**Background**

A supplier to machine builders needs a floor-mounted six-axis industrial robot arm with a gripper. Its customers build the arm into their own cells, where it takes metal blocks from a rack and loads them into machine tools. It runs three shifts inside a fence. The supplier expects to need 2,000 a year.

**Goals**

- Carry 20 kg at the wrist, gripper included, with a reach of 1,811 mm from the first axis to the wrist centre.
- Hold 40 N m about the forearm's roll axis and about the wrist's bend axis, and 20 N m about the flange axis.
- Turn at 150°/s or more on the three main axes, 320°/s in forearm roll and wrist bend, and 480°/s at the flange.
- With the gripper's lines fitted, turn 300° at the base, 360° in forearm roll, 240° in wrist bend and 480° at the flange.
- Return to a taught point within 0.1 mm.
- Grip aluminium blocks of 40 × 66 × 205 mm and 1.5 kg across the 66 mm, and keep hold if the electric supply fails.

**Constraints**

- The arm bolts to existing pedestals: four M16 on a 292 mm square.
- A 300 kg hoist must lift it complete with its gripper.
- Forearm and gripper must enter a 300 mm square door opening, with no hoses hanging where they can catch.
- The gripper's hoses and cable must be replaceable on site without opening any gearing.
- Chips and coolant mist reach the forearm and wrist.
- The customer's cabinet supplies six 200 V servo axes with 90 V brake outputs, and 24 V for the tool. Air comes at 5 bar.
- The three main axes need hard stops that halt a runaway arm at full speed and load (ISO 10218-1).

## Design

**What a stretched arm asks of its joints**

The worst static case is the arm straight out and level. I split the reach into 150 mm from the first axis (J1) to the shoulder (J2), a 790 mm lower arm, and a forearm line 250 mm above the elbow (J3) and 835 mm long. That gives 150 + 790 + √(250² + 835²) = 1,811.6 mm.

I estimate 28 kg for the lower arm, 37 kg for the elbow and 20 kg for forearm and wrist, with centres 0.40, 0.90 and 1.46 m from J2. About 4 kg of air gear rides at the elbow, 0.79 m out, and the 20 kg load may sit 0.2 m beyond the wrist centre, at 1.86 m. J2 then holds about 1,120 N m. The same sum about J3 gives about 380 N m.

A 2.7 kW motor of 11 N m through 120:1 at 85% gives J2 1,120 N m continuous and 2,800 at the peak. J3 gets 405 N m from 4 N m in the same way. J3 covers gravity, but J2 has nothing to spare at full stretch.

J1 carries no gravity torque, so play shows there. A planetary reducer with 3 arcmin of play would let the wrist wander 1.6 mm at full reach. I use cycloidal reducers on all three main axes. Their own main bearings carry the links, so none of these three joints needs a second bearing.

**One cheek, not two**

A forked lower arm would share the load between two cheeks. But J3's motor reaches 108 mm left of the centre plane, so the second cheek would have to stand outside it, and the arm would grow to about 430 mm across. I put one lower arm on the right. Its inner face stands 143 mm from the centre plane along its middle, and the forearm's widest side 116 mm, so they pass with 27 mm between them.

The price is torsion. Some 81 kg hangs about 190 mm to one side of the lower arm, which is 150 N m of twist. The arm is therefore a closed box with 9 mm walls in A356-T6. A steel box with 3 mm walls would be as stiff and as heavy, but needs thick hubs welded into both ends. At 2,000 a year a pattern and core boxes are well used, so all the large links are sand castings, with draft, and stock on the machined faces. Three 46 mm windows in the arm's inner wall hold the core. Base and turret are grey iron, since only J1 turns the turret and nothing carries the base.

J1's motor stands beside its axis and drives a centre gear, 22 to 88 teeth, ahead of a hollow 28:1 reducer. With the motor on the axis, the harness would have to wrap round the outside. Here it rises through a 62 mm bore.

**A wrist with a hole through it**

Hoses outside the forearm would catch in the machine's door, so they run through it: a 46 mm conduit, then a flange bored 50 mm. That settles where the wrist motors go. Behind the elbow they would balance the forearm, but their shafts would fill the passage. I lay both in the forearm beside the conduit. At 1.8 kg each and about 0.5 m out they cost J3 18 N m.

The bend axis (J5) needs 40 N m from a 1.3 N m motor, about 45:1 after losses. An ordinary 5:1 bevel pair would need another 9:1 in the forearm. A high-ratio hypoid pair gives 40:1 at once, and a 38:26 spur pair brings it to 58.5:1. At 68% that is 51 N m. Forearm roll (J4) uses 50:1 and 38:34, for 49 N m. The flange (J6) has a 38:34 spur pair, a 25:3 hypoid nested inside J5's ring, then mitres and a 59:13 spur pair: 42:1 and 36 N m.

Tilting J5 also turns the flange, and the controller must take that out. The hypoids slide as they mesh, so the wrist runs in oil, with a sight glass in its cover. J5's pinion pushes back with 1,470 N at rated torque, so each pinion has a pair of taper rollers at its tail and needles close behind its teeth. Apart from the bought mitres, the wrist's gears are 16MnCr5, case-hardened. Shims set mesh and preload at assembly.

**When an axis runs away**

Rubber alone cannot stop the arm at full speed in the few degrees left. At J2 and J3 a lug on the lower arm meets a polyurethane buffer on a thin aluminium cup, backed by a 36 mm steel pin. The cup folds and is renewed. I estimate 930 J at J2 (36 kN over 26 mm) and 230 J at J3.

At J1 a screw head meets a 20 × 30 mm post of S355. Stretched out, the arm has about 190 kg m² about J1. The motor's rotor, at 112 times J1's speed, and the centre gear, at 28 times, add about 30, and together they bring 220 × 3.4² / 2 = 1.27 kJ at 195°/s. A post 24 mm deep in the direction of the blow has a plastic moment of 20 × 24²/4 × 345 = 1.0 kN m, so without hardening it would bend about 73°, far enough for the screw head to pass over it. At 30 mm the moment is 1.55 kN m and the bend 1,270 / 1,550 = 0.82 rad, or 47°, while the head can pass only beyond 50°. J1 gives up 4° of travel for it.

Steel hardens as it bends. At 550 MPa the post would push on the head, 42 mm above its foot, with 20 × 30²/4 × 550 / 42 = 59 kN. The head's M16 screw is of class 12.9 and shears at 115 kN. The blow lands 14 mm below the turret and adds a pull of about 77 kN, where the screw bears 190; together that is two thirds of its strength. The foot's two M12 screws stand 84 mm apart, and one is pulled with 59 × 55 / 84 = 39 kN, against 54 at yield in class 8.8. The foot bends with 39 × 27 = 1,050 N m, against 1,330, and the iron under it at about 90 MPa, against 200. So the post gives first, but this is still the stop I trust least.

**The gripper and its lines**

A bought parallel gripper closes with 320 N on each side. With a friction of 0.2 it holds 2 × 0.2 × 320 = 128 N against the block's 15 N. The valve has two coils and stays where it is when the current fails. Loss of air would still release the block from a plain gripper, so this one is bought with a closing spring. It gives 100 N of the 320 on each side, and alone holds 2 × 0.2 × 100 = 40 N. When the air is shut off, open jaws close, so no hand may be between them.

Cables twist instead of winding. Through J1 they run free for 474 mm between clamps, so 168° each way is 354° a metre, where they bear 400. Through J4 the tool lines have 398 mm for 200°, or 503° a metre. Their thin sensor cable bears about 530, so it must never be replaced by a thicker one. Beyond that tie they lie loose through J5 and J6. The wrist motors' harness has 442 mm through J4, or 452° a metre. In proportion its 3.9 mm cables bear about 460, so the full 200° is to be tested.

**Smaller pieces**

Moulded ABS covers close over the J1, J2 and J4 motors and the arm's harness. Guards, brackets and boxes are laser-cut and bent steel. Motors with brakes and encoders, reducers, bearings, seals, mitre gears and air units are bought.

**Building it**

The turret goes onto the base with its reducer inside. The lower arm follows, carrying the J2 and J3 reducers, and J2's hub screws go in from the motor side before the motor closes that opening. Then come elbow, J4 spindle and forearm.

The wrist is built on a bench. Its motor plate is the lid of the oil bath, so it can be filled and leak-tested before it is bolted on. Gripper and air gear follow, then the arm's harness, whose connector plate shuts the base. Covers come last. Two M12 eyebolt threads in the turret take the hoist.

**Against the brief**

- Reach: met, 1,811 mm.
- 20 kg: to be tested. At full stretch gravity takes all of J2's continuous torque, so the arm can work there only for short spells, and the duty cycle must be proved, with the reducers' life over three shifts. No further load should ride on the elbow before that.
- Wrist moments: flange met on drive torque, 36 N m. Roll is to be tested, as its 49 N m must also hold the forearm's own weight, which lies to one side of the axis. So is bend: its 51 N m must also take the head's weight and the flange drive's reaction, 20 × 13/59 = 4.4 N m. Hypoid life is to be tested too.
- Speed: not shown yet. The drives are set for 195, 175, 180, 360, 360 and 550°/s, which takes up to 3,900 rpm, or 4,430 from J6's motor when J5 turns against it at full speed, but the motors are specified without a speed. It must go into their order.
- Travel: met at the base, at 336°. The wrist's axes turn 400, 280 and 540°, and the tool lines bear the twist: the 180° of roll asked for each way is 452° a metre, and 270° at the flange, over 805 mm, is 335°. Whether they have slack enough at the ends of J5 has to be laid out in the model. The gripper's riser passes the wrist's neck by an estimated 2 mm at the ends of J5, to be checked on the first arm.
- Repeatability: to be tested, and at risk. J1's gear pair has 0.12 mm of play at 88 mm radius; through 28:1 that is 0.09 mm at full reach. The J5 hypoid can add 0.1 mm at the flange. Taught points should be approached from one side.
- Gripping, also without current: met.
- Pedestal: met, four 18 mm holes on a 292 mm square.
- Hoist: met, 259 kg with gripper, valve gear and block.
- Door opening: size met with the wrist straight, freedom from hanging hoses missed; the solid parts reach 132 mm from the forearm's centre line at most. The lines lie in the open where they cross the bend and where they loop out beside the gripper, about 100 mm from its axis; whether they catch there is to be tested. The loop beside the gripper is already what the brief rules out, so the gripper's ports need angled fittings and an angled plug that lay the lines close to it. The riser stands out 19 mm further than the face with the ports, and how the lines turn round its edge to their tie, within the bends they bear, has to be worked out; the model still lacks these parts.
- Line replacement: met. A hatch bares their tie, outside the oil.
- Mist: the forearm has a gasketed hatch and sealed conduit, and the wrist has lip seals, all to be tested. The valve box behind the elbow has no gasket and must stay out of the mist. Mist can still blow toward it through the conduit's open bore, which needs a plug round the lines; the plug isn't drawn yet.
- Supplies: met. The six motors are wound for 200 V with 90 V brakes, and the valve takes 24 V. Two jaws at 320 N need 640 N, of which the spring gives 200. The other 440 N / 1,963 mm² = 2.2 bar on the gripper's 50 mm piston before friction, against 5. The same pressure opens the jaws, against a spring that then pushes with 300 N.
- Hard stops: to be tested on all three axes before release. By the sums above J1's post stops the arm before the screw head can pass, but only with the motor cut off. At peak torque the motors would add 0.4 to 0.7 of the energy on each axis, and the head could pass. The amplifier must be shown to cut off before the blow, or post and cups be made stronger.

design.py (build123d, millimetres) builds the pieces and their assembly, and ends with product, the parts list, where each made piece names the folder of its shop programs. Its other words: bodies: what moves as one, the first standing still; joins: how the copies of a body hold; joints: a tree, each at 0 in the pose drawn; couples: gears, screws, belts and cables; order: each copy with the way it comes from, and how far; show: about six seconds of the product at work; stands: false if it is held, hung or bolted down; mounted: what a wall, door or bench holds; yearly: how many are made in a year; spec: the ratings, loads, sizes and flows of such a product; drives: what moves each axis; tools: tool points with their payload; harnesses: wires and cables with their ends, holds and runs, cut to length. Part 1 of 5:

FILE: design.py
"""Six-axis handling robot, 20 kg and 1,811 mm, with a hollow wrist, a valve box and a two-finger air gripper.

Each link has its own frame: X forward, Y to the robot's left, Z up, with the lower arm upright and the forearm level.
"""

import math
from collections import namedtuple
from functools import cache

from build123d import *


# ---------------------------------------------------------------- axes and pose
J2_AHEAD, J2_HIGH, ARM_LONG, J4_HIGH, FORE_LONG, FLANGE_OUT = 150, 525, 790, 250, 835, 100
HEADING, ARM_LEAN, FORE_DIP, TOOL_TURN = -90, -16, 13, 40
WRIST_BEND = 90 - FORE_DIP
J2_TRAVEL, J3_TRAVEL = (-100, 160), (-90, 200)
# J2 and J3 stops: a lug on the lower arm meets a buffer in a thin aluminium cup, which a solid pin backs. In a runaway the cup folds, and is then renewed
# J2's takes 930 J (36 kN over 26 mm, 41 kN at the first fold), J3's 230 J (13 kN over 17 mm, 19 kN): arm, rated load, rotor and the fall, at full speed and unbraked.
Stop = namedtuple("Stop", "radius travel cup wall long")
J2_STOP, J3_STOP = Stop(140, J2_TRAVEL, 30, 2.2, 47), Stop(110, J3_TRAVEL, 24, 1.25, 27)
OVERRUN, LUG_WIDE, BUFFER_THICK, CRUSH_FLOOR, CRUSH_HIGH, CRUSH_SPLAY = 1.5, 32, 3, 3, 17, 18  # the splay sets each cup square to the lug halfway through its stroke
STOP_PIN, PIN_DEEP, PIN_HEAD, PIN_HIGH, PIN_FLAT, PIN_SINK, PIN_SCREWS = 36, 28, 44, 32, 15, 9.5, [(10, 0), (-10, 0)]
BOOT_SCREWS = [(0, -9), (0, 9)]  # at J3 one yellow boot hides pin and cups, and its end walls are the buffers
# Zero references: an 8 mm pin drops through paired holes at J1 0, J2 0 and J3 -45; a 5 mm key lies in paired notches at J4 -90, J5 45 and J6 0
ZERO_PIN, ZERO_KEY, J1_ZERO_AT, J2_ZERO_AT, J3_ZERO_R, J3_ZERO, J5_ZERO = 8, 5, (-148, 66), (86, 92), 104, -45, 45

FRONT, BACK, LEFT, RIGHT, UP, DOWN = (Vector(v) for v in ((1, 0, 0), (-1, 0, 0), (0, 1, 0), (0, -1, 0), (0, 0, 1), (0, 0, -1)))


def spot(at, axis):
    """The plane through a point, with its Z along the axis."""
    axis = Vector(axis).normalized()
    across = LEFT if abs(axis.X) > 0.9 else FRONT
    return Plane(Vector(at), across - axis * across.dot(axis), axis)


def on(axis, level, points):
    """Points on a face that is square to the axis: (y, z) across X, (x, z) across Y, (x, y) across Z."""
    k = [abs(c) for c in axis].index(1)
    return [Vector(*p[:k], level, *p[k:2]) for p in points]


def circle(d, count, phase=0, centre=(0, 0)):
    turns = [math.radians(phase + 360 * k / count) for k in range(count)]
    return [(centre[0] + d / 2 * math.cos(t), centre[1] + d / 2 * math.sin(t)) for t in turns]


def stop_centre(stop, angle, axis_at=(0, 0)):
    """The pin stands where the axes of its two cups meet."""
    return circle(2 * stop.radius / math.cos(math.radians(CRUSH_SPLAY)), 1, angle, axis_at)[0]


def oblong(u0, v0, u1, v1, r=0):
    """An outline is a list of corners (u, v, radius)."""
    return [(u0, v0, r), (u1, v0, r), (u1, v1, r), (u0, v1, r)]


def both_sides(half):
    """An outline or a hole pattern that is symmetric about v = 0, from its upper half."""
    return [*half, *((p[0], -p[1], *p[2:]) for p in reversed(half) if p[1])]


# ---------------------------------------------------------------- standards
PITCH = {3: 0.5, 4: 0.7, 5: 0.8, 6: 1, 8: 1.25, 10: 1.5, 12: 1.75, 16: 2, 20: 1.5}
CLEARANCE = {3: 3.4, 4: 4.5, 5: 5.5, 6: 6.6, 8: 9, 10: 11, 12: 13.5, 16: 18}
CAP_HEAD = {3: (5.5, 2.5), 4: (7, 3), 5: (8.5, 4), 6: (10, 5), 8: (13, 6), 10: (16, 8), 12: (18, 10), 16: (24, 14)}  # ISO 4762: head, key
WASHER = {4: (4.3, 9, 0.8), 5: (5.3, 10, 1), 6: (6.4, 12, 1.6)}
COUNTERBORE = {4: 7.5, 5: 10, 6: 11, 8: 14, 10: 17.5}
CLINCH = {4: (5.4, 7.9, 2), 5: (6.4, 8.7, 2), 6: (8.7, 11, 4)}  # self-clinching nuts: shank, body, height
DRAFT, NOTCH_DRAFT, LEAD_IN, PILOT_PLAY, STANDOFF, CENTRING = 1.5, 3.5, 0.5, 0.02, (4.2, 10), (10, 6)
NIP = 0.15  # a clamp ring stands this far off its housing, so that its screws squeeze the bearing
GROOVE = {3: (4, 2.3), 1.5: (2, 1.15)}  # O-ring cord: width and depth of its face groove
TAPER_PLUG = (10, 1, 8)  # DIN 906: thread, pitch, length
Clamp = namedtuple("Clamp", "bore long high holes")
J1_CLAMP, CLAMP_WIDE, CLAMP_PLATE = Clamp(26.9, 59, 42, 40), 30, 3  # DIN 3015 size 4
# The harness crosses J2 and J3 in loose grey sleeves. Under their saddles foam tape packs the bundle out to the sleeve; it isn't drawn
J2_SLEEVE, J3_SLEEVE = 40, 34
Saddle = namedtuple("Saddle", "bore holes")
J2_SADDLE, J3_SADDLE, ARM_SADDLE, SADDLE_WIDE, SADDLE_FOOT, SADDLE_BED = Saddle(J2_SLEEVE + 1, 68), Saddle(J3_SLEEVE + 1, 62), Saddle(21, 48), 20, 2, 3

# ---------------------------------------------------------------- bought drives
Motor = namedtuple("Motor", "square flange stator brake encoder pilot spigot bolts screw shaft length collar key end_screw plug exit")
BIG_MOTOR = Motor(130, 12, 120, 38, 34, 110, 5, 145, 8, 19, 45, 12, 6, 6, 28, LEFT)  # J1 and J2, 2.7 kW
ELBOW_MOTOR = Motor(100, 10, 95, 35, 30, 80, 4, 115, 6, 14, 35, 8, 5, 5, 22, LEFT)  # J3, 1 kW
ROLL_MOTOR = Motor(60, 7, 80, 30, 24, 50, 3, 70, 5, 11, 29.5, 18, 4, 4, 22, FRONT)  # J4, 0.5 kW
WRIST_MOTOR = ROLL_MOTOR._replace(exit=DOWN)  # J5 and J6
Reducer = namedtuple("Reducer", "case wide pilot carrier bore case_bolts case_count case_screw hub_bolts hub_count hub_screw cranks sun")
J1_REDUCER = Reducer(290, 58, 240, 220, 70.2, 266, 16, 10, 170, 12, 12, 0, 110)
J2_REDUCER = Reducer(222, 36, 180, 150, 38, 202, 16, 8, 86, 12, 12, 85, 20)
J3_REDUCER = Reducer(160, 30, 128, 108, 30, 144, 16, 6, 62, 10, 10, 56, 14)
PILOT_LONG, CARRIER_PROUD = 10, 8

# ---------------------------------------------------------------- gearing
J1_MODULE, J1_PINION, J1_WHEEL, J1_UNIT, J2_RATIO, J2_PINS, J3_RATIO = 2, 22, 88, 28, 121, 40, 121
SPUR_MODULE, SPUR_WHEEL, SMALL_PINION, LARGE_PINION = 1, 38, 26, 34
J6_MODULE, J6_PINION, J6_WHEEL, J6_SHIFT, J6_TEETH, J6_GEAR_BORE = 1.25, 13, 59, 0.3, (43, 55.5), 59
# The mitres carry 7.9 N m, and 13.2 at the peak: 840 and 1,090 MPa on the flanks. Their lengths count from the cones' apex.
MITRE_MODULE, MITRE_TEETH, MITRE_FRONT, MITRE_SHOULDER, MITRE_BACK, MITRE_DOWELS = 2, 18, 14, 20.5, 27, circle(17.5, 2)
MITRE_BORE, MITRE_KEY, MITRE_PORT = 11, 12, -42  # the driven mitre is keyed and screwed against a shoulder, through a plugged port in the dome
# High-ratio hypoid pairs: a cylindrical pinion on a flat ring with arc teeth
# convex, concave: the radius of that flank along the tooth, which crowns it, and how far it is eased. The pairs run with 0.02 to 0.05 of backlash.
Hypoid = namedtuple("Hypoid", "teeth starts pitch offset inner outer tip thread shank bearing convex concave")
J4_GEARS = Hypoid(50, 1, 5.45, 39, 54, 67, 36, 20, 68, 79, (38, 0.01), (47, 0.01))
J5_GEARS = Hypoid(40, 1, 5.45, 31, 43, 55, 30, 17, 59, 62, (31, 0.01), (39, 0.01))
J6_GEARS = Hypoid(25, 3, 6, -14.5, 28, 38, 21, 15.5, 59, 62, (21, 0.02), (29, 0.06))
PINION_PITCH_R, ADDENDUM, DEDENDUM, FLANK, NECK_D, NECK_FILLET, PINION_BAR = 9, 1.3, 1.7, 30, 14.4, 3, 23
BACKLASH, MITRE_PLAY = {SPUR_MODULE: 0.08, J6_MODULE: 0.08, J1_MODULE: 0.12}, 0.04  # of each pair, half off each gear; the spur pairs have the least of ISO/TR 10064-2
SHIM, KEEPER_THICK, KEEPER_BORE = 0.5, 4, 29  # shims are picked at assembly to set preload and backlash; all are drawn at the middle size
Bearing = namedtuple("Bearing", "bore outside wide")
B6800, B688, B6905, B6816 = Bearing(10, 19, 5), Bearing(8, 16, 5), Bearing(25, 42, 9), Bearing(80, 100, 10)
B30202, NK2216, HK1312, LOCK_NUT = Bearing(15, 35, 11.75), Bearing(22, 30, 16), Bearing(13, 19, 12), Bearing(15, 25, 5)
CONE_WIDE, CUP_WIDE, SUPPORT_RING = 11, 10, Bearing(15.1, 21, 1.5)  # ISO 355 30202, mounted face to face; a DIN 988 ring keeps the lock nut off the cage
NEEDLE_FIT = 0.03  # needle bearings are pressed into seats so much under size
J4_BEARING, J5_BEARING, J6_BEARING = Bearing(80, 165, 22), Bearing(100, 116, 8), Bearing(70, 86, 8)

# ---------------------------------------------------------------- base
FOOT, FOOT_THICK, BASE_TOP, BASE_CEILING, J1_FACE = 343, 22, 229, 200, 290
PANEL_X, PANEL_THICK, J1_SEAT = -FOOT / 2, 5, J1_FACE - J1_REDUCER.wide - CARRIER_PROUD
FLOOR_BOLTS = both_sides([(-146, 146), (146, 146)])  # floor face: four M16 on a 292 square
PANEL_SCREWS = [(y, z) for y in (-92, 92) for z in (40, 108, 176)]
SOCKETS, BATTERY_AT, AIR_AT, EARTH_AT = [(-48, 108), (48, 84)], (30, 155), (0, 47), (-77, 150)
SOCKET_SIZES, BATTERY_HOLES = (130, 83), [(-47, 0), (47, 0)]  # flanges of Han 24B for power and 10B for signals: 130 and 83 x 32
SOCKET_HOLES = [both_sides([(-16, long / 2), (16, long / 2)]) for long in SOCKET_SIZES]
TUBE_D, TUBE_BORE, TUBE_COLLAR, TUBE_TOP = 70, 62, 80, 380
J1_INLET, GREASE_WAY, GREASE_CIRCLE = Vector(0, -134, 212), 10, 126
FLOOR_DOWELS = both_sides([(0, 158)])  # two 12 H7 holes put a refitted robot back in its place
STOP_R, STOP_FOOT, STOP_POST, STOP_TOP = 160, 22, 30, J1_FACE - 4
STOP_BED, STOP_BED_LONG, STOP_PLAY = BASE_TOP - 18, 108, 0.4  # the J1 stop stands in a bed that is open to the back; the bed's ends take its thrust
STOP_SCREWS = both_sides([(-STOP_R, 42)])
BASE_TOOLING = [on(UP, BASE_TOP + 3, circle(236, 4, 45)), on(UP, FOOT_THICK + 2, both_sides([(-105, 157), (105, 157)]))]  # fixture holes
STAY_HOLES, STAY_THICK, J4_STAY_Z, J4_STAY_LONG = (34, 54), 5, J4_HIGH + 14, 174
BASE_STAY_Z, BASE_STAY_SCREWS = 131, [(-12, 74), (12, 74)]
J1_CLAMP_Z, J1_CLAMP_Y = (82, 586), -6  # both clamps stand on the J1 axis with 474 mm clear between them: 354 degrees a metre, where the 4.5 mm cables bear 400

# ---------------------------------------------------------------- turret
DECK, J1_MOTOR_Y = 368, J1_MODULE * (J1_PINION + J1_WHEEL) / 2
J2_AT, J2_FACE, J2_WEB, J2_MOTOR_Y, SEAM_Y = (J2_AHEAD, J2_HIGH), -96, -28, -4, 40
J2_SEAT = J2_FACE + J2_REDUCER.wide + CARRIER_PROUD
UPRIGHT = [(50, 285, 8), (182, 285, 14), (264, 425, 60), (264, 639, 38), (36, 639, 60), (36, 440, 60)]
WELL = [(66, 388, 12), (222, 388, 12), (250, 432, 40), (250, 625, 24), (52, 625, 44), (52, 442, 40)]
HOOD = [(-108, 415, 30), (264, 415, 55), (264, 639, 38), (75, 639, 40), (25, 664, 40), (-108, 664, 34)]
HOOD_END, HOOD_WALL, HOOD_TOP, HOOD_SCREWS, PILLAR_AT = 199, 3, 664, [(-52, 105), (-8, 152), (6, 64)], (230, J2_HIGH)
PEDESTAL_Y, GREASE_AT, HOOD_STAY_SCREWS = 186, (12, 318), [(-50, 345), (-10, 345)]
GUARD_Y, BRACKET_THICK, GUARD_SCREWS = -152, 4, [(-40, 306), (40, 306)]
GUARD_REAR, GUARD_FRONT, GUARD_LOW, GUARD_TOP, GUARD_WING, GUARD_WRAP = -76, 56, 292, 364, 36, 45  # clear of the lower arm even when the J2 stop has folded
J2_STOP_Y, J2_STOP_ANGLE, J2_INLET = -46, 270 - sum(J2_TRAVEL) / 2, Vector(263.5, -18, J2_HIGH + 40)
J2_STOP_AT = stop_centre(J2_STOP, J2_STOP_ANGLE, J2_AT)
TURRET_TOOLING = on(DOWN, J1_FACE - 6, [(94, 94), (-94, 94), (-123, -51)])  # fixture holes
# The folded robot is lifted by two DIN 580 M12 eyebolts (30 collar, 20.5 shank), one on the upright and one on the deck. They come out before it runs
EYEBOLT_SEATS, EYEBOLT, EYEBOLT_DEEP, EYEBOLT_FACE = [Vector(100, -16, 636), Vector(-55, -55, 370)], 12, 22, 32

# ---------------------------------------------------------------- lower arm
J3_FACE, ARM_WALL, ARM_WINDOWS = -126, 9, (330, 460, 590)
# height, outer face, inner face, half the depth, corner radius
ARM_ROWS = [(0, -150, -100, 110, 14), (45, -153, -100, 109, 14), (90, -165, -97, 104, 15), (130, -184, -82, 98, 16), (180, -203, -100, 88, 17),
            (240, -221, -129, 75, 18), (305, -232, -143, 66, 18), (420, -233, -143, 63, 18), (540, -232, -143, 64, 18), (625, -231, -141, 80, 18),
            (705, -226, -136, 83, 18), (790, -204, -130, 84, 18)]
LAND_Y, LAND_WALL, DUCT_SADDLES, DUCT_CROWN = -229, 8.5, (330, 600), -265.5
# Cored lands on the outer face: place, saddle, half the length
ARM_LANDS = [(Pos(0, -211, 220) * Rot(104, 0, 0), J2_SADDLE, 43), *((Pos(0, LAND_Y, z) * Rot(90, 0, 0), ARM_SADDLE, 47) for z in DUCT_SADDLES),
             (Pos(-4, -222, 700) * Rot(0, -18, 0) * Rot(90, 0, 0), J3_SADDLE, 40)]
# The cable cover's arch: height, middle, half the width, crown, corner radius
DUCT_ROWS = [(155, 0, 30, -244, 25), (176, 0, 38, -253, 31), (198, 0, 42, -258.5, 34), (222, 0, 43, -263, 35), (262, 0, 37, DUCT_CROWN + 0.5, 31),
             (310, 0, 31, DUCT_CROWN, 27), (620, 0, 31, DUCT_CROWN, 27), (680, -2, 36, DUCT_CROWN, 28), (738, -9, 37, DUCT_CROWN, 28)]
DUCT_RIM = [(-240, 158, 0), (-203, 176, 30), (-222.5, 238, 200), (-233.5, 305, 200), (-233.5, 650, 400), (-227, 732, 0)]  # it follows the arm's outer face
DUCT_WIDE, DUCT_WALL, DUCT_SCREWS = 96, 2.5, [(x, z) for z in DUCT_SADDLES for x in (-41, 41)]
DUCT_FLANGE_Y, DUCT_FLANGE_FROM = DUCT_RIM[3][0] - DUCT_WALL, 268
ARM_PLUGS = [*on(RIGHT, -169, [(-52, 0), (52, 0), (34, -40)]), *on(RIGHT, -210, [(0, ARM_LONG)])]
# fixture holes: the plugs' pilots, and two under the cable cover
ARM_TOOLING = [*(p + RIGHT * 3 for p in ARM_PLUGS), *on(RIGHT, -235, [(-14, 458), (14, 458)])]

# ---------------------------------------------------------------- elbow
J3_WEB, J3_MOTOR_Y, J3_INLET, FILLER_Y, FILLER_AT, DRAIN_AT = -71, -52, Vector(-79, -64, 0), 93, (128, J4_HIGH), (178, J4_GEARS.offset)
J3_SEAT, J3_STOP_ANGLE, HUB_WASHER, J3_DOWEL = J3_FACE + J3_REDUCER.wide + CARRIER_PROUD, 90 - sum(J3_TRAVEL) / 2, 3, [(38, 0)]
J3_STOP_Y, J3_STOP_AT, LUG_GAP = J3_SEAT - 5, stop_centre(J3_STOP, J3_STOP_ANGLE), 3
CASING_REAR, CASING_PARTING, CASING_FRONT, GEARBOX_Z, CARTRIDGE_Z, CARTRIDGE_D, TRAY_Z = 90, 120, 195, 62, 94, 35, 100
J4_AT, J4_SEAT, J4_PITCH_X = (0, J4_HIGH), CASING_FRONT - J4_BEARING.wide, 162
J4_PINION_AT = (J4_PITCH_X - PINION_PITCH_R, J4_GEARS.offset)
J4_MOTOR_AT = (J4_PINION_AT[0] - SPUR_MODULE * (SPUR_WHEEL + LARGE_PINION) / 2, J4_GEARS.offset)
J4_OUTER_BOLTS, J4_INNER_BOLTS, REAR_COVER_BOLTS, CARTRIDGE_BOLTS = circle(148, 10), circle(97, 10), circle(154, 6), circle(53, 3)
CARTRIDGE_FLANGE, CARTRIDGE_BELLY, CARTRIDGE_STEP, CARTRIDGE_TOP = 66, 42, 116, J4_HIGH - J4_GEARS.bearing + 3
REAR_SEAL, GEARBOX_SEAL, GEARBOX_MIDDLE = 142, 106, (J4_PINION_AT[0] - 12, J4_GEARS.offset)
GEARBOX_SCREWS, GEARBOX_DOWELS = [(92, -18), (186, -14), (186, 108), (92, 112)], [(140, -20), (140, 112)]
CUP_PILLARS, TRAY_SCREWS, BOX_POSTS = [(116, -20), (146, 90)], [(-5, -74), (35, -74)], [(side * y, J4_HIGH + z) for y, z in ((28, 94), (69, 57)) for side in (-1, 1)]
BOX_FRONT, BOX_REAR, BOX_LOW, BOX_HIGH, BOX_RIGHT, BOX_LEFT = 55, -15, J4_HIGH + 36, J4_HIGH + 132, -118, 90
BOX_SCREWS = [(y, z) for y in (BOX_RIGHT + 20, BOX_LEFT - 20) for z in (BOX_LOW + 10, BOX_HIGH - 10)]
BOX_STAY_SCREWS = [(0, J4_STAY_Z + s) for s in STAY_HOLES]
TOOL_TIE_X, CLIP_AT, CLIP_REACH, CLIP_HIGH, CLIP_FOOT = -45, (-104, 9), 15, 9, 2  # what holds the lines behind J4
BOARD, BOARD_AT, BOARD_HOLES, GROMMET_AT = (64, 44), (-76, J4_HIGH + 88), both_sides([(-27, 17), (27, 17)]), (12, -60)
BOARD_PLUGS = {"J1": (0, 14, ["+24V", "0V", "RO1", "RO2", "RI1", "RI2"]), "J2": (1, 4.5, ["+24F", "RO1", "RO2"]), "J3": (18, 4.5, ["+24F", "RI2", "0V", "RI1"])}
VALVE_PORTS = [(0, -28, 62), (12, 10, 62), (12, 28, 62), (-11, 20, 62)]  # supply, A, B and the coils' socket
CASING_TOOLING = on(RIGHT, J3_SEAT - 8, [(90, -74), (122, -72), (135, 20), (67, 38)])  # fixture holes
TRAY_REAR, TRAY_FRONT, TRAY_RIGHT, TRAY_LEFT, BACK_RIGHT, SHELF_Z = -200, 76, J3_STOP_Y + 1, 20, -122, 266
TRAY_SADDLE, EDGE_TIE_Z, VALVE_AT, VALVE_HOLES, EXHAUSTS = Pos(38, 8, TRAY_Z + BRACKET_THICK), 162, (-35, 210), [(-30, 0), (30, 0)], [(-20, 10), (20, 10)]
# The air passes a shut-off valve on the bracket's shelf, and a filter regulator beside the solenoid valve.
REGULATOR_AT, REGULATOR_WIDE, REGULATOR_HOLES = (-102, 184), 28, [(0, -10), (0, 10)]
SHUT_OFF_AT, SHUT_OFF_LONG, SHUT_OFF_HIGH, SHUT_OFF_HOLES, FITTING_MOUTH = (-178, -40), 36, 34, [(0, -29), (0, 29)], (20, 0, 8)
# Plug pairs that are tied down on the tray: kind, diameter, place
COUPLERS = {"j5_power": ("M17 7", 21, (-80, 2)), "j6_power": ("M17 7", 21, (-80, -30)), "wrist_signal": ("M12 12", 15, (-80, -60))}

# ---------------------------------------------------------------- forearm and wrist
PLATE_THICK, CHAMBER, WHEEL_IN = 14, 26, 6  # the motor plates, the spur chambers behind them, and where the wheels start in these
CONES_IN, SCREW_RELIEF = CHAMBER + SHIM + B30202.wide - CONE_WIDE, (10, 1.5)  # where the cones start, and the plates' recess for each wheel's screw
FORE_END, CASE_START, CASE_EARS, CASE_INNER, CASE_PARTING, CASE_OUTER, COVER_THICK = 581, 595, 630, -67, -70, -108, 8
CASE_WAIST, CASE_BEVEL = 55, 36  # half heights of the neck at its parting and on its inner side, where the tool's corners pass at the ends of J5
# along, right side, height of that side, right end of the top, half the height, left end of the top, height of the left side, left side, corner radius
FORE_ROWS = [(210, -68, 28, -28, 68, 28, 28, 68, 56), (240, -80, 27, -40, 68, 34, 36, 67, 44), (300, -106, 25, -68, 69, 40, 46, 67, 20),
             (370, -113, 27, -82, 69, 42, 46, 67, 16), (440, -114, 31, -89, 69, 38, 46, 67, 14), (520, -114, 32, -90, 69, 16, 46, 67, 14),
             (562, -115.5, 36, -100, 69, 4, 46, 67, 10), (586, -116, 36, -100, 69, 0, 46, 67, 10)]
JOINT_FACE = both_sides([(-115, 36, 10), (-100, 69, 10), (0, 69, 10), (65, 46, 10)])
CASE_BOLTS, PLATE_BOLTS, CASE_DOWELS = both_sides([(-97, 61), (-15, 57)]), both_sides([(51, 36)]), both_sides([(-50, 60)])
SPUR_CHAMBER, CHAMBER_SEAL = [(-111, -30, 21), (-68, -52, 14), (-38, -52, 19), (-38, 48, 16), (-111, 53, 21)], 1.6  # its O-ring runs so far outside it
CHAMBER_SCREWS, CHAMBER_SINK = [*both_sides([(-72, 62.5), (-20, 46)]), (-101, -44.5)], 4.5  # they keep the oil bath shut when the wrist is drawn
HATCH_Y, HATCH_SCREWS, TOP_PLUGS = 63, both_sides([(x, 35.5) for x in range(318, 563, 61)]), [(440, -64), (515, -64)]
HATCH, HATCH_WINDOW, GASKET, FORE_DOWELS = (310, -42, 570, 42), oblong(326, -29, 554, 29, 14), 1, [(-103, 0), (54, 0)]
CONDUIT_D, CONDUIT_WALL, CONDUIT_FROM, CONDUIT_TO, BRANCH_X, BRANCH_D, BRANCH_WAY, WRIST_BUNDLE = 50, 2, 184, FORE_END + 9, 325, 28, FRONT + RIGHT, 13
CONDUIT_TIE_X = 345  # the tool lines are tied to the wall across from the branch, and turn with it
SHAFT_Y, WRIST_MOTOR_Y, WRIST_MOTOR_Z = -90, -58, 31
J5_PITCH_Y, SHAFT_SHOULDER = SHAFT_Y + PINION_PITCH_R, FORE_LONG - J5_GEARS.bearing
SHAFTS, WRIST_MOTORS = [(SHAFT_Y, J5_GEARS.offset), (SHAFT_Y, J6_GEARS.offset)], both_sides([(WRIST_MOTOR_Y, WRIST_MOTOR_Z)])
KEEPER_SCREWS, COVER_SEAL, RETAINER_SEAL, TAIL_Y = [(-102, 8), (-76, 8), (-70, 42.5), (-76, -33)], 117.5, 121, CASE_OUTER + 7
OCTAGON = both_sides([(-88, 26, 10), (-44, 63, 10), (42, 63, 10), (70, 28, 10)])
COVER_SCREWS = [*both_sides([(-38, 55), (38, 55), (62, 25)]), (-70, 8), (-58, -38)]
RETAINER_D, RETAINER_THICK, RETAINER_SCREWS = 141, 6, circle(130, 12)  # on the far side of the wrist
SIGHT_GLASS, OIL_PLUGS = (0, 40), [(-46, 0), (48, 0), (30, 37), (30, -37)]
J5_RING_BOLTS, J6_RING_BOLTS, FLANGE_BOLTS, HEAD_DOWELS = circle(70, 8, 22.5), circle(95, 8, 22.5), circle(63, 8, 22.5), circle(96, 2, 90)
BEVEL_Y, MITRE_ROOM, NEEDLE_SEAT, HEAD_SPLIT, J6_SEAT = -J6_MODULE * (J6_PINION + J6_WHEEL) / 2, 59, 30.5, 56, 72
J6_SEAL, GEAR_FLOOR, RING_BEARING_Y = 36, NEEDLE_SEAT + HK1312.wide, BEVEL_Y - MITRE_SHOULDER - SHIM
PASSAGE, FLANGE_D, FLANGE_DOWEL = 50, 75, [(31.5, 0)]  # tool face: 75 pilot, 50 bore, eight M4 and a 4 mm dowel on a 63 circle

# ---------------------------------------------------------------- gripper, measured from the tool face
ADAPTER_THICK, RISER, RISER_WALL, RISER_LONG, GRIPPER_LONG = 18, 100, 8, 106, 82
RISER_BOLTS, GRIPPER_BOLTS, FINGER_BOLTS = both_sides([(-30, 28), (30, 28)]), both_sides([(-10, 14), (10, 14)]), [(0, 9), (0, 24)]
GRIPPER_PORTS = [(-12, -42, -46), (12, -42, -46), (0, -42, -62)]  # open, close and the sensors' socket
JAW_Z, FINGER_LONG, BLOCK, BLOCK_Z, JAW_STROKE = ADAPTER_THICK + RISER + GRIPPER_LONG, 270, (40, 66, 205), 318, 8
# Each finger toes in by what it and its jaw give under 320 N, so that the whole pad bears: 4.7 N m about the grip even at a friction of 0.2
FINGER_WIDE, PAD_FROM, PAD_LONG, PAD_THICK, TOE_IN = 28, 122, 144, 3, 0.3
PAD, PAD_HOLES = oblong(0, -FINGER_WIDE / 2, PAD_LONG, FINGER_WIDE / 2, 2), both_sides([(x, 6) for x in range(12, PAD_LONG - 11, 12)])
RAIL_X = 11  # the jaws' rails run side by side, each 66 long


# ================================================================ features
FEATURES = []  # what has been cut into the piece that is being built; its programs are written from this list


def note(kind, **sizes):
    FEATURES.append({"kind": kind, **sizes})


def corners(outline, inset=0):
    """Each corner of an outline, moved inward, as the start, middle and end of its arc."""
    points = [Vector(p[0], p[1]) for p in outline]
    hand = math.copysign(1, sum(a.cross(b).Z for a, b in zip(points, points[1:] + points[:1])))
    arcs = []
    for k, p in enumerate(points):
        a, b = (p - points[k - 1]).normalized(), (points[(k + 1) % len(points)] - p).normalized()
        turn = math.atan2(a.cross(b).Z, a.dot(b)) * hand
        inward = UP.cross(a + b).normalized() * hand
        p += inward * (inset / math.cos(turn / 2))
        r = max(outline[k][2] - math.copysign(1, turn) * inset, 1) if outline[k][2] else 0
        reach, sag = r * abs(math.tan(turn / 2)), math.copysign(r / math.cos(turn / 2) - r, turn)
        arcs.append([tuple(q)[:2] for q in (p - a * reach, p + inward * sag, p + b * reach)])
    return arcs


def sketch(axis, level, outline, inset=0):
    arcs = [on(axis, level, arc) for arc in corners(outline, inset)]
    edges = []
    for arc, following in zip(arcs, arcs[1:] + arcs[:1]):
        if (arc[0] - arc[2]).length > 1e-6:
            edges.append(Edge.make_three_point_arc(*arc))
        if (arc[2] - following[0]).length > 1e-6:
            edges.append(Edge.make_line(arc[2], following[0]))
    return Face(Wire(edges))


def prism(axis, outline, low, high, mode=Mode.ADD):
    extrude(sketch(axis, low, outline), high - low, dir=[abs(c) for c in axis], mode=mode)


def drafted(axis, outline, parting, *ends, inset=0, draft=DRAFT):
    """A block that tapers away from its parting to each end (level, edge radius)."""
    slope = math.tan(math.radians(draft))
    with BuildPart() as block:
        loft([sketch(axis, level, outline, inset + slope * abs(level - parting)) for level in sorted([parting, *(e[0] for e in ends)])], ruled=True)
        for level, radius in ends:
            if radius:
                fillet(block.faces().sort_by(Axis((0, 0, 0), axis))[-1 if level > parting else 0].edges(), radius)
    return block.part


def ridged(axis, outline, parting, reach, edge=0):
    """A block that tapers both ways from its parting."""
    return drafted(axis, outline, parting, (parting - reach, edge), (parting + reach, edge))


def spun(at, axis, profile):
    """A body of revolution from corners (radius, height) or (radius, height, corner radius)."""
    return spot(at, axis) * Solid.revolve(sketch(LEFT, 0, [(*p, 0)[:3] for p in profile]), 360, Axis.Z)


def rod(at, axis, d, low, high):
    return spun(at, axis, oblong(0, low, d / 2, high))


def flowing(rows, count):
    """Rows at even steps, on curves that pass through the given ones and never overshoot them."""
    rates = [[(v - u) / (b[0] - a[0]) for u, v in zip(a, b)] for a, b in zip(rows, rows[1:])]
    slopes = [rates[0], *([2 * p * q / (p + q) if p * q > 0 else 0 for p, q in zip(a, b)] for a, b in zip(rates, rates[1:])), rates[-1]]
    for i in range(count):
        s = rows[0][0] + (rows[-1][0] - rows[0][0]) * i / (count - 1)
        k = max(j for j in range(len(rows) - 1) if rows[j][0] <= s)
        h = rows[k + 1][0] - rows[k][0]
        t = (s - rows[k][0]) / h
        yield [(1 - t) ** 2 * ((1 + 2 * t) * a + t * h * p) + t * t * ((3 - 2 * t) * b + (t - 1) * h * q) for a, b, p, q in zip(rows[k], rows[k + 1], slopes[k], slopes[k + 1])]


def sink(points, axis, profile):
    """Cuts a round form into a face at each point. The axis points out of the face."""
    add([spun(p, axis, profile) for p in points], mode=Mode.SUBTRACT)


def drill(points, axis, d, depth):
    note("drill", points=points, axis=axis, d=d, depth=depth)
    sink(points, axis, [(0, 1), (d / 2, 1), (d / 2, -depth), (0, -depth - d / 2 * math.tan(math.radians(20)))])


def tap(points, axis, m, depth, pitch=None):
    pitch = pitch or PITCH[m]
    drill(points, axis, round(m - pitch, 1), depth + 2 * pitch)
    note("tap", points=points, axis=axis, d=m, depth=depth, pitch=pitch)
    sink(points, axis, oblong(0, -depth, m / 2, 1))


def ream(points, axis, d, depth, under=1):
    drill(points, axis, d - 0.2, depth + under)
    note("ream", points=points, axis=axis, d=d, depth=depth)
    sink(points, axis, oblong(0, -depth, d / 2, 1))


def bore(points, axis, d, depth, above=0):
    """A flat-bottomed recess; above: what is cleared over the face too."""
    note("bore", points=points, axis=axis, d=d, depth=depth, above=above, fit=False)
    sink(points, axis, oblong(0, -depth, d / 2, above))


def seat(points, axis, d, depth, honed=False):
    """An H7 bore with its lead-in, for a bearing, seal or pilot."""
    note("bore", points=points, axis=axis, d=d, depth=depth, above=0, fit=True, honed=honed)
    sink(points, axis, [(0, 0), (d / 2 + LEAD_IN, 0), (d / 2, -LEAD_IN), (d / 2, -depth), (0, -depth)])


def bell_mouth(points, axis, d, radius):
    """Rounds the edge of a bore that lines are drawn over."""
    note("bell mouth", points=points, axis=axis, d=d, radius=radius)
    sink(points, axis, [(0, 1), (d / 2 + radius, 1), (d / 2 + radius, 0), (d / 2, 0, radius), (d / 2, -radius), (0, -radius)])


def screw_holes(points, axis, m, depth, counterbore=0, countersunk=False):
    drill(points, axis, CLEARANCE[m], depth + 0.5)
    if counterbore:
        bore(points, axis, COUNTERBORE[m], counterbore)
    if countersunk:
        note("countersink", points=points, axis=axis, d=2.24 * m)
        sink(points, axis, [(0, 0), (1.12 * m, 0), (0, -1.12 * m)])


def channel(points, axis, d, wide, depth):
    note("ring groove", points=points, axis=axis, d=d, wide=wide, depth=depth)
    sink(points, axis, oblong((d - wide) / 2, -depth, (d + wide) / 2, 0))


def ring_groove(points, axis, d, cord):
    channel(points, axis, d, *GROOVE[cord])


def track_groove(axis, level, outline, outside, cord):
    """An O-ring's groove that follows an outline."""
    wide, depth = GROOVE[cord]
    note("track groove", track=sketch(axis, level, outline, -outside), axis=axis, wide=wide, depth=depth)
    extrude(sketch(axis, level, outline, -outside - wide / 2) - sketch(axis, level, outline, wide / 2 - outside), depth, dir=-axis, mode=Mode.SUBTRACT)


def face(axis, level, u0, v0, u1, v1, stock=10):
    """Mills a face flat over a rectangle."""
    note("face", points=on(axis, level, [(u0, v0), (u1, v1)]), axis=axis, above=stock)
    extrude(sketch(axis, level, oblong(u0, v0, u1, v1)), stock, dir=axis, mode=Mode.SUBTRACT)


def pocket(floor, axis, depth):
    """A milled pocket over a sketch of its floor."""
    note("pocket", floor=floor, axis=axis, depth=depth)
    extrude(floor, depth, dir=axis, mode=Mode.SUBTRACT)


def spigot(points, axis, d, high, clear, lead=LEAD_IN):
    """Leaves a round spigot standing, with its lead-in, and clears the face round it."""
    note("spigot", points=points, axis=axis, d=d, depth=high, clear=clear, lead=lead)
    sink(points, axis, [(d / 2 - lead, 0), (clear / 2, 0), (clear / 2, -high), (d / 2, -high), (d / 2, -LEAD_IN)])


def plate(axis, outline, low, high):
    note("plate", axis=axis, floor=sketch(axis, low, outline), depth=high - low)
    prism(axis, outline, low, high)


def stepped(start, steps, side):
    """The line (radius, z) of steps (diameter, to z[, chamfer at its end]), outside (1) or inside (-1), with every edge broken."""
    line = []
    for k, (d, end, *large) in enumerate(steps):
        before, after = (side * (d - steps[j][0]) / 2 if 0 <= j < len(steps) else math.inf for j in (k - 1, k + 1))
        a, b = min(LEAD_IN, before, (end - start) / 3), large[0] if large else min(LEAD_IN, after, (end - start) / 3)
        line += [(d / 2 - side * a, start), (d / 2, start + a)] if a > 0 else [(d / 2, start)]
        line += [(d / 2, end - b), (d / 2 - side * b, end)] if b > 0 else [(d / 2, end)]
        start = end
    return [p for p, q in zip(line, [(-1, 0), *line]) if math.dist(p, q) > 1e-6]


def turned(start, outside, inside=()):
    """A turned body on Z."""
    note("turned", start=start, outside=outside, inside=inside)
    hole = stepped(start, inside, -1) if inside else [(0, start), (0, outside[-1][1])]
    revolve(sketch(LEFT, 0, [(*p, 0) for p in stepped(start, outside, 1) + hole[::-1]]), Axis.Z)


def keyway(d, wide, low, high):
    """DIN 6885 keyway in a hub, toward +X."""
    top = d / 2 + wide / 2 - 0.2
    note("keyway", wide=wide, top=top, low=low, high=high)
    prism(UP, oblong(0, -wide / 2, top, wide / 2), low, high, Mode.SUBTRACT)


def tooth_gap(module, teeth, play, shift=0):
    """The gap between two 20 degree involute teeth, centred on +X."""
    pitch, pressure = module * teeth / 2, math.radians(20)
    base, root, tip = pitch * math.cos(pressure), pitch + (shift - 1.25) * module, pitch + (shift + 1.1) * module

    def flank(r, side):
        roll = math.acos(min(base / r, 1))
        half = (module * (math.pi / 2 - 2 * shift * math.tan(pressure)) + play) / (2 * pitch) + math.tan(roll) - roll - math.tan(pressure) + pressure
        return Vector(r * math.cos(half), side * r * math.sin(half))

    low = max(base, root)
    edges = [Edge.make_spline([flank(low + (tip - low) * (k / 5) ** 1.5, side) for k in range(6)]) for side in (1, -1)]
    edges += [Edge.make_line(flank(root, side), flank(low, side)) for side in (1, -1) if low > root]
    edges += [Edge.make_three_point_arc(flank(r, 1), (r, 0), flank(r, -1)) for r in (root, tip)]
    return Face(Wire(edges))


def spur_teeth(module, teeth, low, high, shift=0):
    """A tooth stands on +X."""
    note("teeth", module=module, teeth=teeth, low=low, high=high, play=BACKLASH[module] / 2, shift=shift)
    gap = Solid.extrude(Pos(0, 0, low) * tooth_gap(module, teeth, BACKLASH[module] / 2, shift), UP * (high - low))
    add([Rot(0, 0, 360 * (k + 0.5) / teeth) * gap for k in range(teeth)], mode=Mode.SUBTRACT)


def mesh_point(gears):
    """How far before the ring's axis the pinion meets the middle of the teeth."""
    return math.sqrt(((gears.inner + gears.outer) / 2) ** 2 - gears.offset ** 2)


def lead_angle(gears):
    return math.atan(gears.pitch * gears.starts / (math.tau * PINION_PITCH_R))


def ring_teeth(gears):
    """Arc teeth on a ring whose pitch plane is z = 0. Its pinion comes in along +X, at y = offset. Each flank is a cone that touches the involute halfway along."""
    base, middle, hand = gears.pitch * math.cos(lead_angle(gears)) * gears.teeth / math.tau, (gears.inner + gears.outer) / 2, math.copysign(1, gears.offset)
    flanks, lean = [], DEDENDUM * math.tan(math.radians(FLANK))
    for side, (radius, ease) in ((1, gears.convex), (-1, gears.concave)):
        angle = math.degrees(math.atan2(gears.offset, -mesh_point(gears))) - hand * side * 90 / gears.teeth
        outward = FRONT.rotate(Axis.Z, angle + hand * math.degrees(math.asin(base / middle)))
        flanks.append({"centre": FRONT.rotate(Axis.Z, angle) * middle - outward * radius, "side": side, "root": radius + side * (lean - ease), "top": radius - side * (lean + ease),
                       "ways": [outward.rotate(Axis.Z, hand * math.degrees(run / radius)) for run in (11, -15)]})
    note("ring teeth", axis=UP, count=gears.teeth, flanks=flanks, wide=math.pi * base / gears.teeth - 2 * lean)
    convex, concave = flanks
    back, (a, b) = concave["root"] - 7, concave["ways"]
    section = sketch(LEFT, 0, [(back, -DEDENDUM, 0), (concave["root"], -DEDENDUM, 0), (concave["top"], DEDENDUM, 0), (back, DEDENDUM, 0)])
    gap = Plane(concave["centre"], b if hand > 0 else a, UP) * Solid.revolve(section, a.get_angle(b), Axis.Z)
    gap -= spun(convex["centre"], UP, [(0, -2 * DEDENDUM), (convex["root"] + lean, -2 * DEDENDUM), (convex["top"] - lean, 2 * DEDENDUM), (0, 2 * DEDENDUM)])
    add([Rot(0, 0, 360 * k / gears.teeth) * gap for k in range(gears.teeth)], mode=Mode.SUBTRACT)


def pinion_thread(gears):
    """The pinion's teeth, on Z, with z = 0 abreast of the ring's axis and +X toward the ring. Left-handed for a positive offset."""
    lead, left = gears.pitch * gears.starts, gears.offset > 0
    first = -mesh_point(gears) + gears.pitch / 2 - 4 * gears.pitch
    slope = math.tan(math.radians(FLANK)) / math.cos(lead_angle(gears))
    root, top = (gears.pitch / 4 + r * slope for r in (-DEDENDUM, DEDENDUM))
    note("worm", gears=gears, left=left, groove=first, tip=2 * root, angle=2 * math.degrees(math.atan(slope)))
    low, high = PINION_PITCH_R - DEDENDUM, PINION_PITCH_R + DEDENDUM
    section = sketch(LEFT, 0, [(low, -root, 0), (high, -top, 0), (high, top, 0), (low, root, 0)])
    turn = Solid.sweep(section, Wire([Edge.make_helix(lead, lead, PINION_PITCH_R, lefthand=left)]), is_frenet=True)
    for k in range(-3, 7):
        z = first + k * gears.pitch
        if -gears.tip - gears.thread - lead - top < z < top - gears.tip:
            add(Pos(0, 0, z) * turn, mode=Mode.SUBTRACT)


def folded(axis, path, thick, low, high):
    """Sheet bent along the axis. The path is one of its faces, and the metal lies to the left of it; the inner radius is one thickness."""
    points = [Vector(*p) for p in path]
    ways = [(b - a).normalized() for a, b in zip(points, points[1:])]
    near, far = [], []
    for p, a, b in zip(points, ways[:1] + ways, ways + ways[-1:]):
        turn = math.atan2(a.cross(b).Z, a.dot(b))
        q = p + UP.cross(a + b).normalized() * (thick / math.cos(turn / 2))
        radii = (0, 0) if abs(turn) < 1e-6 else (2 * thick, thick) if turn > 0 else (thick, 2 * thick)
        near.append((p.X, p.Y, radii[0]))
        far.append((q.X, q.Y, radii[1]))
    note("sheet", axis=axis, path=on(axis, low, path), up=on(axis, 0, [tuple(UP.cross(ways[0]))])[0], thick=thick, wide=high - low)
    prism(axis, near + far[::-1], low, high)


def panel(plane, outline, thick):
    """The part of a flanged sheet that stays flat. The metal lies above the plane."""
    note("panel", plane=plane, outline=outline, thick=thick)
    extrude(plane * sketch(UP, 0, outline), thick, dir=plane.z_dir)


Fold = namedtuple("Fold", "root leaf hinge long angle thick")


def fold(plane, start, end, angle, thick):
    """A bend on a panel's edge, with the panel to the left of it. A positive angle folds up. On root and leaf, X points away from the panel and Y along the edge."""
    run = Vector(end) - Vector(start)
    root, hinge = plane.location * Pos(start) * Rot(0, 0, math.degrees(math.atan2(-run.X, run.Y))), UP * (2 * thick if angle > 0 else -thick)
    return Fold(root, root * Pos(hinge) * Rot(0, -angle, 0) * Pos(-hinge), hinge, run.length, angle, thick)


def bent_leaf(bend, outline):
    note("leaf", bend=bend, outline=outline)
    add(bend.root * Solid.revolve(sketch(FRONT, 0, oblong(0, 0, bend.long, bend.thick)), abs(bend.angle), Axis(bend.hinge, RIGHT * bend.angle)))
    add(bend.leaf * Solid.extrude(sketch(UP, 0, outline), UP * bend.thick))


def plain_leaf(bend, reach, radius):
    bent_leaf(bend, [(0, 0, 0), (reach, 0, radius), (reach, bend.long, radius), (0, bend.long, 0)])


def cut_out(axis, level, outline, thick):
    """A window or a trimmed corner in the sheet whose outer face is at that level."""
    note("cut out", shape=sketch(axis, level, outline), axis=axis)
    extrude(sketch(axis, level, outline), thick, dir=-axis, mode=Mode.SUBTRACT)


def pierce(points, axis, d, thick):
    note("pierce", points=points, axis=axis, d=d)
    sink(points, axis, oblong(0, -thick - 0.1, d / 2, 0.1))


def around(centre, points):
    return [(centre[0] + p[0], centre[1] + p[1], *p[2:]) for p in points]


def motor_bolts(motor, centre=(0, 0)):
    return circle(motor.bolts, 4, 45, centre)


def case_bolts(reducer, centre=(0, 0)):
    return circle(reducer.case_bolts, reducer.case_count, 180 / reducer.case_count, centre)


def hub_bolts(reducer, centre=(0, 0)):
    return circle(reducer.hub_bolts, reducer.hub_count, 180 / reducer.hub_count, centre)


def case_seal(reducer):
    return (reducer.pilot + reducer.carrier) / 2


def hub_seal(reducer):
    """The O-ring parts the grease from the open air: outside the bolts where their heads lie in the grease, inside them at J1."""
    return reducer.carrier - 17 if reducer.cranks else reducer.hub_bolts - 24


def case_seat(axis, level, centre, reducer):
    """Pilot, O-ring groove and tapped holes for a reducer's case."""
    middle = on(axis, level, [centre])
    seat(middle, axis, reducer.pilot, PILOT_LONG + 0.1)
    ring_groove([middle[0] - axis * (PILOT_LONG + 0.1)], axis, case_seal(reducer), 3)
    tap(on(axis, level, case_bolts(reducer, centre)), axis, reducer.case_screw, 2 * reducer.case_screw + 3)


def hub_seat(axis, level, centre, reducer, web):
    """Pilot, O-ring groove and bolt holes for a reducer's carrier, which bears at that level."""
    middle = on(axis, level, [centre])
    seat([middle[0] + axis * 5], axis, reducer.carrier, 5)
    ring_groove(middle, axis, hub_seal(reducer), 3)
    screw_holes(on(axis, level, hub_bolts(reducer, centre)), axis, reducer.hub_screw, web)


def motor_seal(motor):
    """Mean diameter and cord of the O-ring under a motor's flange."""
    return (motor.pilot + 10, 3) if motor.square > 60 else (motor.pilot + 5.5, 1.5)


def motor_seat(axis, level, centre, motor, depth, thread):
    seat(on(axis, level, [centre]), axis, motor.pilot, depth)
    ring_groove(on(axis, level, [centre]), axis, *motor_seal(motor))
    tap(on(axis, level, motor_bolts(motor, centre)), axis, motor.screw, thread)


def centring_seats(points, axis):
    """For the sleeves that locate a joint round its screws."""
    seat(points, axis, CENTRING[0], CENTRING[1] / 2 + 0.1)


def stop_seat(axis, level, centre, angle):
    """The bore that takes a stop pin's load, at 145 MPa in the elbow and 310 in the iron turret, and the threads that hold and clock it."""
    seat(on(axis, level, [centre]), axis, STOP_PIN, PIN_DEEP + 0.2)
    tap([p - axis * (PIN_DEEP + 0.2) for p in on(axis, level, circle(2 * PIN_SCREWS[0][0], 2, angle, centre))], axis, 6, 11)


def crush_seats():
    """The two flats on a stop pin, whose X points away from the joint's axis."""
    return [Plane(way * PIN_FLAT + UP * CRUSH_HIGH, UP.cross(way), way) for way in (FRONT.rotate(Axis.Z, side * (90 + CRUSH_SPLAY)) for side in (1, -1))]


def saddle_threads(place, saddle, depth):
    tap([(place * Pos(p)).position for p in circle(saddle.holes, 2)], Plane(place).z_dir, 5, depth)


def plug_holes(points, axis, above=0):
    """For taper plugs. The thread ends above a narrower drilling, so that no plug can be driven through."""
    tap([p + axis * above for p in points], axis, TAPER_PLUG[0], TAPER_PLUG[2] + 2 + above, pitch=TAPER_PLUG[1])


def zero_notch(axis, level, radius, angle, depth):
    """A notch for the gauge key, from that radius out through the rim of a piece that is turned on Z."""
    pocket(Rot(0, 0, angle) * sketch(axis, level - axis.Z * depth, oblong(radius, -ZERO_KEY / 2, radius + 20, ZERO_KEY / 2, 2.2)), axis, depth)


def stop_lug(stop, root, top):
    """An arc about Y, centred on +Z, that fills what the buffers don't sweep."""
    reach = PIN_FLAT + stop.long + BUFFER_THICK - stop.radius * math.tan(math.radians(CRUSH_SPLAY))
    half = (360 - stop.travel[1] + stop.travel[0]) / 2 - OVERRUN - CRUSH_SPLAY - math.degrees(math.atan2(reach, stop.radius - stop.cup / 2))
    low, high = stop.radius - LUG_WIDE / 2, stop.radius + LUG_WIDE / 2
    return Rot(0, -half, 0) * Solid.revolve(sketch(FRONT, 0, [(root, low - 1, 0), (top, low, 2), (top, high + 2, 2), (root, high + 3, 0)]), 2 * half, Axis.Y)


ORIGIN, CENTRE = Vector(0, 0, 0), [(0, 0)]


# ================================================================ castings: the skin with its machining stock, the cored rooms, the machined piece
@cache
def base_skin():
    with BuildPart() as skin:
        add(drafted(UP, oblong(-FOOT / 2, -FOOT / 2, FOOT / 2, FOOT / 2, 26), -3, (FOOT_THICK + 2, 4)))
        add(drafted(UP, oblong(-140, -140, 140, 140, 118), -3, (BASE_TOP + 3, 10)))
        fillet([e for e in skin.edges().filter_by_position(Axis.Z, FOOT_THICK + 1.9, FOOT_THICK + 2.1) if max(abs(e.center().X), abs(e.center().Y)) < 145], 10)
        add(drafted(UP, oblong(PANEL_X - 5.8, -108, -40, 108, 12), -3, (BASE_TOP + 3, 3), draft=1))
    return skin.part


@cache
def base_room():
    with BuildPart() as room:
        add(drafted(UP, oblong(-127, -127, 127, 127, 105), -3, (BASE_CEILING, 12)))
        prism(FRONT, oblong(-84, 34, 84, 182, 10), PANEL_X - 12, -60)
        prism(FRONT, oblong(-110, 26, 110, 192), PANEL_X - 12, PANEL_X)  # the land for the connector plate
        add(rod(ORIGIN, UP, 54, BASE_CEILING - 5, BASE_TOP + 5))
    return room.part

def make_base():
    with BuildPart() as base:
        add(base_skin())
        add(base_room(), mode=Mode.SUBTRACT)
        for points in BASE_TOOLING:
            drill(points, UP, CLEARANCE[6], 34)
        tap(on(BACK, PANEL_X, PANEL_SCREWS), BACK, 5, 11)
        plug_holes([J1_INLET], RIGHT, above=1)  # grease goes in here, up through the J1 reducer, round the centre gear and out behind the pinion
        drill([J1_INLET], RIGHT, 7, 3 - J1_INLET.Y - GREASE_CIRCLE / 2)
        face(DOWN, 0, -190, -180, 180, 180)
        screw_holes(on(DOWN, 0, FLOOR_BOLTS), DOWN, 16, FOOT_THICK + 3)
        ream(on(DOWN, 0, FLOOR_DOWELS), DOWN, 12, FOOT_THICK + 4)
        bore(on(DOWN, BASE_CEILING, hub_bolts(J1_REDUCER)), DOWN, 22, 2)
        face(UP, BASE_TOP, -190, -145, 145, 145)
        hub_seat(UP, J1_SEAT, (0, 0), J1_REDUCER, J1_SEAT - BASE_CEILING)
        channel(on(UP, J1_SEAT, CENTRE), UP, GREASE_CIRCLE, GREASE_WAY, 4)
        drill(on(UP, J1_SEAT - 4, [(0, -GREASE_CIRCLE / 2)]), UP, 7, J1_SEAT - J1_INLET.Z - 2)
        seat(on(UP, J1_SEAT, CENTRE), UP, TUBE_COLLAR, 8)
        bore(on(UP, J1_SEAT - 8, CENTRE), UP, TUBE_BORE + 4, J1_SEAT - BASE_CEILING - 7)
        bore(on(UP, FOOT_THICK + 2, FLOOR_BOLTS), UP, 34, 2)
        pocket(sketch(UP, STOP_BED, around((-STOP_R, 0), oblong(-26, -STOP_BED_LONG / 2, 20, STOP_BED_LONG / 2, 9))), UP, BASE_TOP - STOP_BED)
        tap(on(UP, STOP_BED, STOP_SCREWS), UP, 12, 21)
        ream(on(UP, BASE_TOP, [J1_ZERO_AT]), UP, ZERO_PIN, 14)
    return base.part


@cache
def turret_skin():
    with BuildPart() as skin:
        add(spun(ORIGIN, UP, [(0, 275), (151, 275), (151, 326, 12), (98, 378), (0, 378)]))
        add(ridged(LEFT, oblong(-160, J1_FACE - 5.8, 160, DECK + 6), 0, 160), mode=Mode.INTERSECT)
        add(drafted(LEFT, UPRIGHT, 0, (-42, 7), (SEAM_Y, 3)))
        add(spun((J2_AHEAD, 0, J2_HIGH), RIGHT, [(0, 20), (110, 20), (108, 60), (0, 60)]))
        add(spun(on(LEFT, 0, [J2_STOP_AT])[0], RIGHT, [(0, 20), (33, 20), (32, 3 - J2_STOP_Y), (0, 3 - J2_STOP_Y)]))
        add(drafted(LEFT, oblong(J1_CLAMP.high / 2 - 3, J1_CLAMP_Z[1] - 19, 48, J1_CLAMP_Z[1] + 19, 3), 0, (J1_CLAMP_Y - 30, 2), (J1_CLAMP_Y + 30, 2)))  # pad for the harness clamp
        add(drafted(LEFT, oblong(-76, 292, 76, 377, 10), 0, (PEDESTAL_Y + 3, 3)))
        add(drafted(LEFT, oblong(-58, 288, 58, 324, 8), 0, (GUARD_Y - 3, 2)))
        add(drafted(LEFT, oblong(J1_ZERO_AT[0] - 14, J1_FACE - 5, -100, J1_FACE + 26, 5), 0, (J1_ZERO_AT[1] + 13, 3), (-8, 3)))  # ear for the zero pin
    return skin.part


@cache
def turret_room():
    with BuildPart() as room:
        add(spun(ORIGIN, UP, [(0, 275), (116, 275), (116, 297), (91, 297), (91, 330), (32, 330), (32, 380), (0, 380)]))
        add(drafted(LEFT, WELL, SEAM_Y + 1, (J2_MOTOR_Y + 3, 5)))
        add(spun((J2_AHEAD, 0, J2_HIGH), RIGHT, [(0, 0), (52, 0), (50, 25), (0, 25)]))
    return room.part


def make_turret():
    with BuildPart() as turret:
        add(turret_skin())
        add(turret_room(), mode=Mode.SUBTRACT)
        drill(TURRET_TOOLING, DOWN, CLEARANCE[6], 68)
        plug_holes([J2_INLET], FRONT, above=1)  # grease goes in here, through the motor's pocket and the J2 reducer, and out at the lower arm's plugs
        drill([J2_INLET], FRONT, 7, 82)
        # underside: J1 reducer, centre gear, its bearing and the tube's seal
        face(DOWN, J1_FACE, -170, -160, 195, 160)
        case_seat(DOWN, J1_FACE, (0, 0), J1_REDUCER)
        bore(on(DOWN, 300, CENTRE), DOWN, 188, 33)
        seat(on(DOWN, 333, CENTRE), DOWN, B6816.outside, B6816.wide)
        seat(on(DOWN, 343, CENTRE), DOWN, 92, 13)
        bore(on(DOWN, 356, CENTRE), DOWN, TUBE_D + 3, 23)
        tap(on(DOWN, J1_FACE, [(STOP_R, 0)]), DOWN, 16, 28)
        ream(on(DOWN, J1_FACE, [J1_ZERO_AT]), DOWN, ZERO_PIN, 27)
        # deck: J1 motor
        face(UP, DECK, -120, SEAM_Y + 2, 120, 195)
        motor_seat(UP, DECK, (0, J1_MOTOR_Y), BIG_MOTOR, 6, 16)
        bore(on(UP, DECK - 6, [(0, J1_MOTOR_Y)]), UP, 54, 54)
        # top: spot faces and threads for the eyebolts
        bore(EYEBOLT_SEATS, UP, EYEBOLT_FACE, 0, above=4)
        tap(EYEBOLT_SEATS, UP, EYEBOLT, EYEBOLT_DEEP)
        # shoulder: J2 reducer on the right, its motor on the left
        face(RIGHT, J2_SEAT - 5, 30, 374, 330, 645)
        hub_seat(RIGHT, J2_SEAT, J2_AT, J2_REDUCER, J2_WEB - J2_SEAT + 3)
        bore(on(RIGHT, J2_SEAT, [J2_AT]), RIGHT, 40, J2_WEB - J2_SEAT + 4)
        pocket(sketch(RIGHT, J2_STOP_Y, around(J2_STOP_AT, [(-38, -23, 11), (38, -23, 11), (38, 18, 11), (8, 36, 11), (-38, 36, 11)])), RIGHT, 4)
        stop_seat(RIGHT, J2_STOP_Y, J2_STOP_AT, J2_STOP_ANGLE)
        ream(on(RIGHT, -42, around(J2_AT, [J2_ZERO_AT])), RIGHT, ZERO_PIN, 14)
        face(RIGHT, GUARD_Y, -70, 275, 70, 340)
        tap(on(RIGHT, GUARD_Y, GUARD_SCREWS), RIGHT, 6, 10)
        pocket(sketch(LEFT, J2_MOTOR_Y, around(J2_AT, oblong(-70, -70, 92, 70, 11))), LEFT, 4)
        motor_seat(LEFT, J2_MOTOR_Y, J2_AT, BIG_MOTOR, J2_MOTOR_Y - J2_WEB, 16)
        tap(on(LEFT, J2_MOTOR_Y, [PILLAR_AT]), LEFT, 6, 12)
        face(LEFT, PEDESTAL_Y, -85, 285, 85, 380)
        tap(on(LEFT, PEDESTAL_Y, HOOD_STAY_SCREWS), LEFT, 6, 12)
        tap(on(LEFT, PEDESTAL_Y, [GREASE_AT]), LEFT, 10, 12)  # J1 grease outlet
        drill(on(LEFT, PEDESTAL_Y, [GREASE_AT]), LEFT, 6, 56)
        # back: the harness clamp
        pad = (J1_CLAMP_Y, J1_CLAMP_Z[1])
        pocket(sketch(BACK, J1_CLAMP.high / 2, around(pad, oblong(-36, -25, 36, 25, 11))), BACK, 4)
        tap(on(BACK, J1_CLAMP.high / 2, circle(J1_CLAMP.holes, 2, 0, pad)), BACK, 6, 12)
    return turret.part


def arm_section(z, outer, inner, half, r, inset=0):
    lean = half * math.tan(math.radians(DRAFT))
    return sketch(UP, z, [(0, outer, 0), (half, outer + lean, r), (half, inner - lean, r), (0, inner, 0), (-half, inner - lean, r), (-half, outer + lean, r)], inset)


@cache
def lower_arm_skin():
    with BuildPart() as skin:
        loft([arm_section(*row) for row in flowing(ARM_ROWS, 24)])
        add(spun(ORIGIN, RIGHT, [(0, 80), (115, 80), (115, 155, 14), (88, 159, 5), (80, 168, 8), (0, 175)]) & ridged(FRONT, oblong(-250, -130, J2_FACE + 6, 130), 0, 130))
        add(spun((0, 0, ARM_LONG), RIGHT, [(0, 110), (88, 110), (88, 205, 18), (0, 212)]) & ridged(FRONT, oblong(-250, 690, J3_FACE + 5, 890), 0, 100))
        add(ridged(FRONT, oblong(-160, 72, -110, 103, 8), 0, 112, 2))  # a pad on each flank, over the hub
        add(stop_lug(J2_STOP, J2_FACE - 12, J2_STOP_Y - LUG_GAP))
        add(Pos(0, 0, ARM_LONG) * Rot(0, 180, 0) * stop_lug(J3_STOP, J3_FACE - 17, J3_STOP_Y - LUG_GAP))
    return skin.part
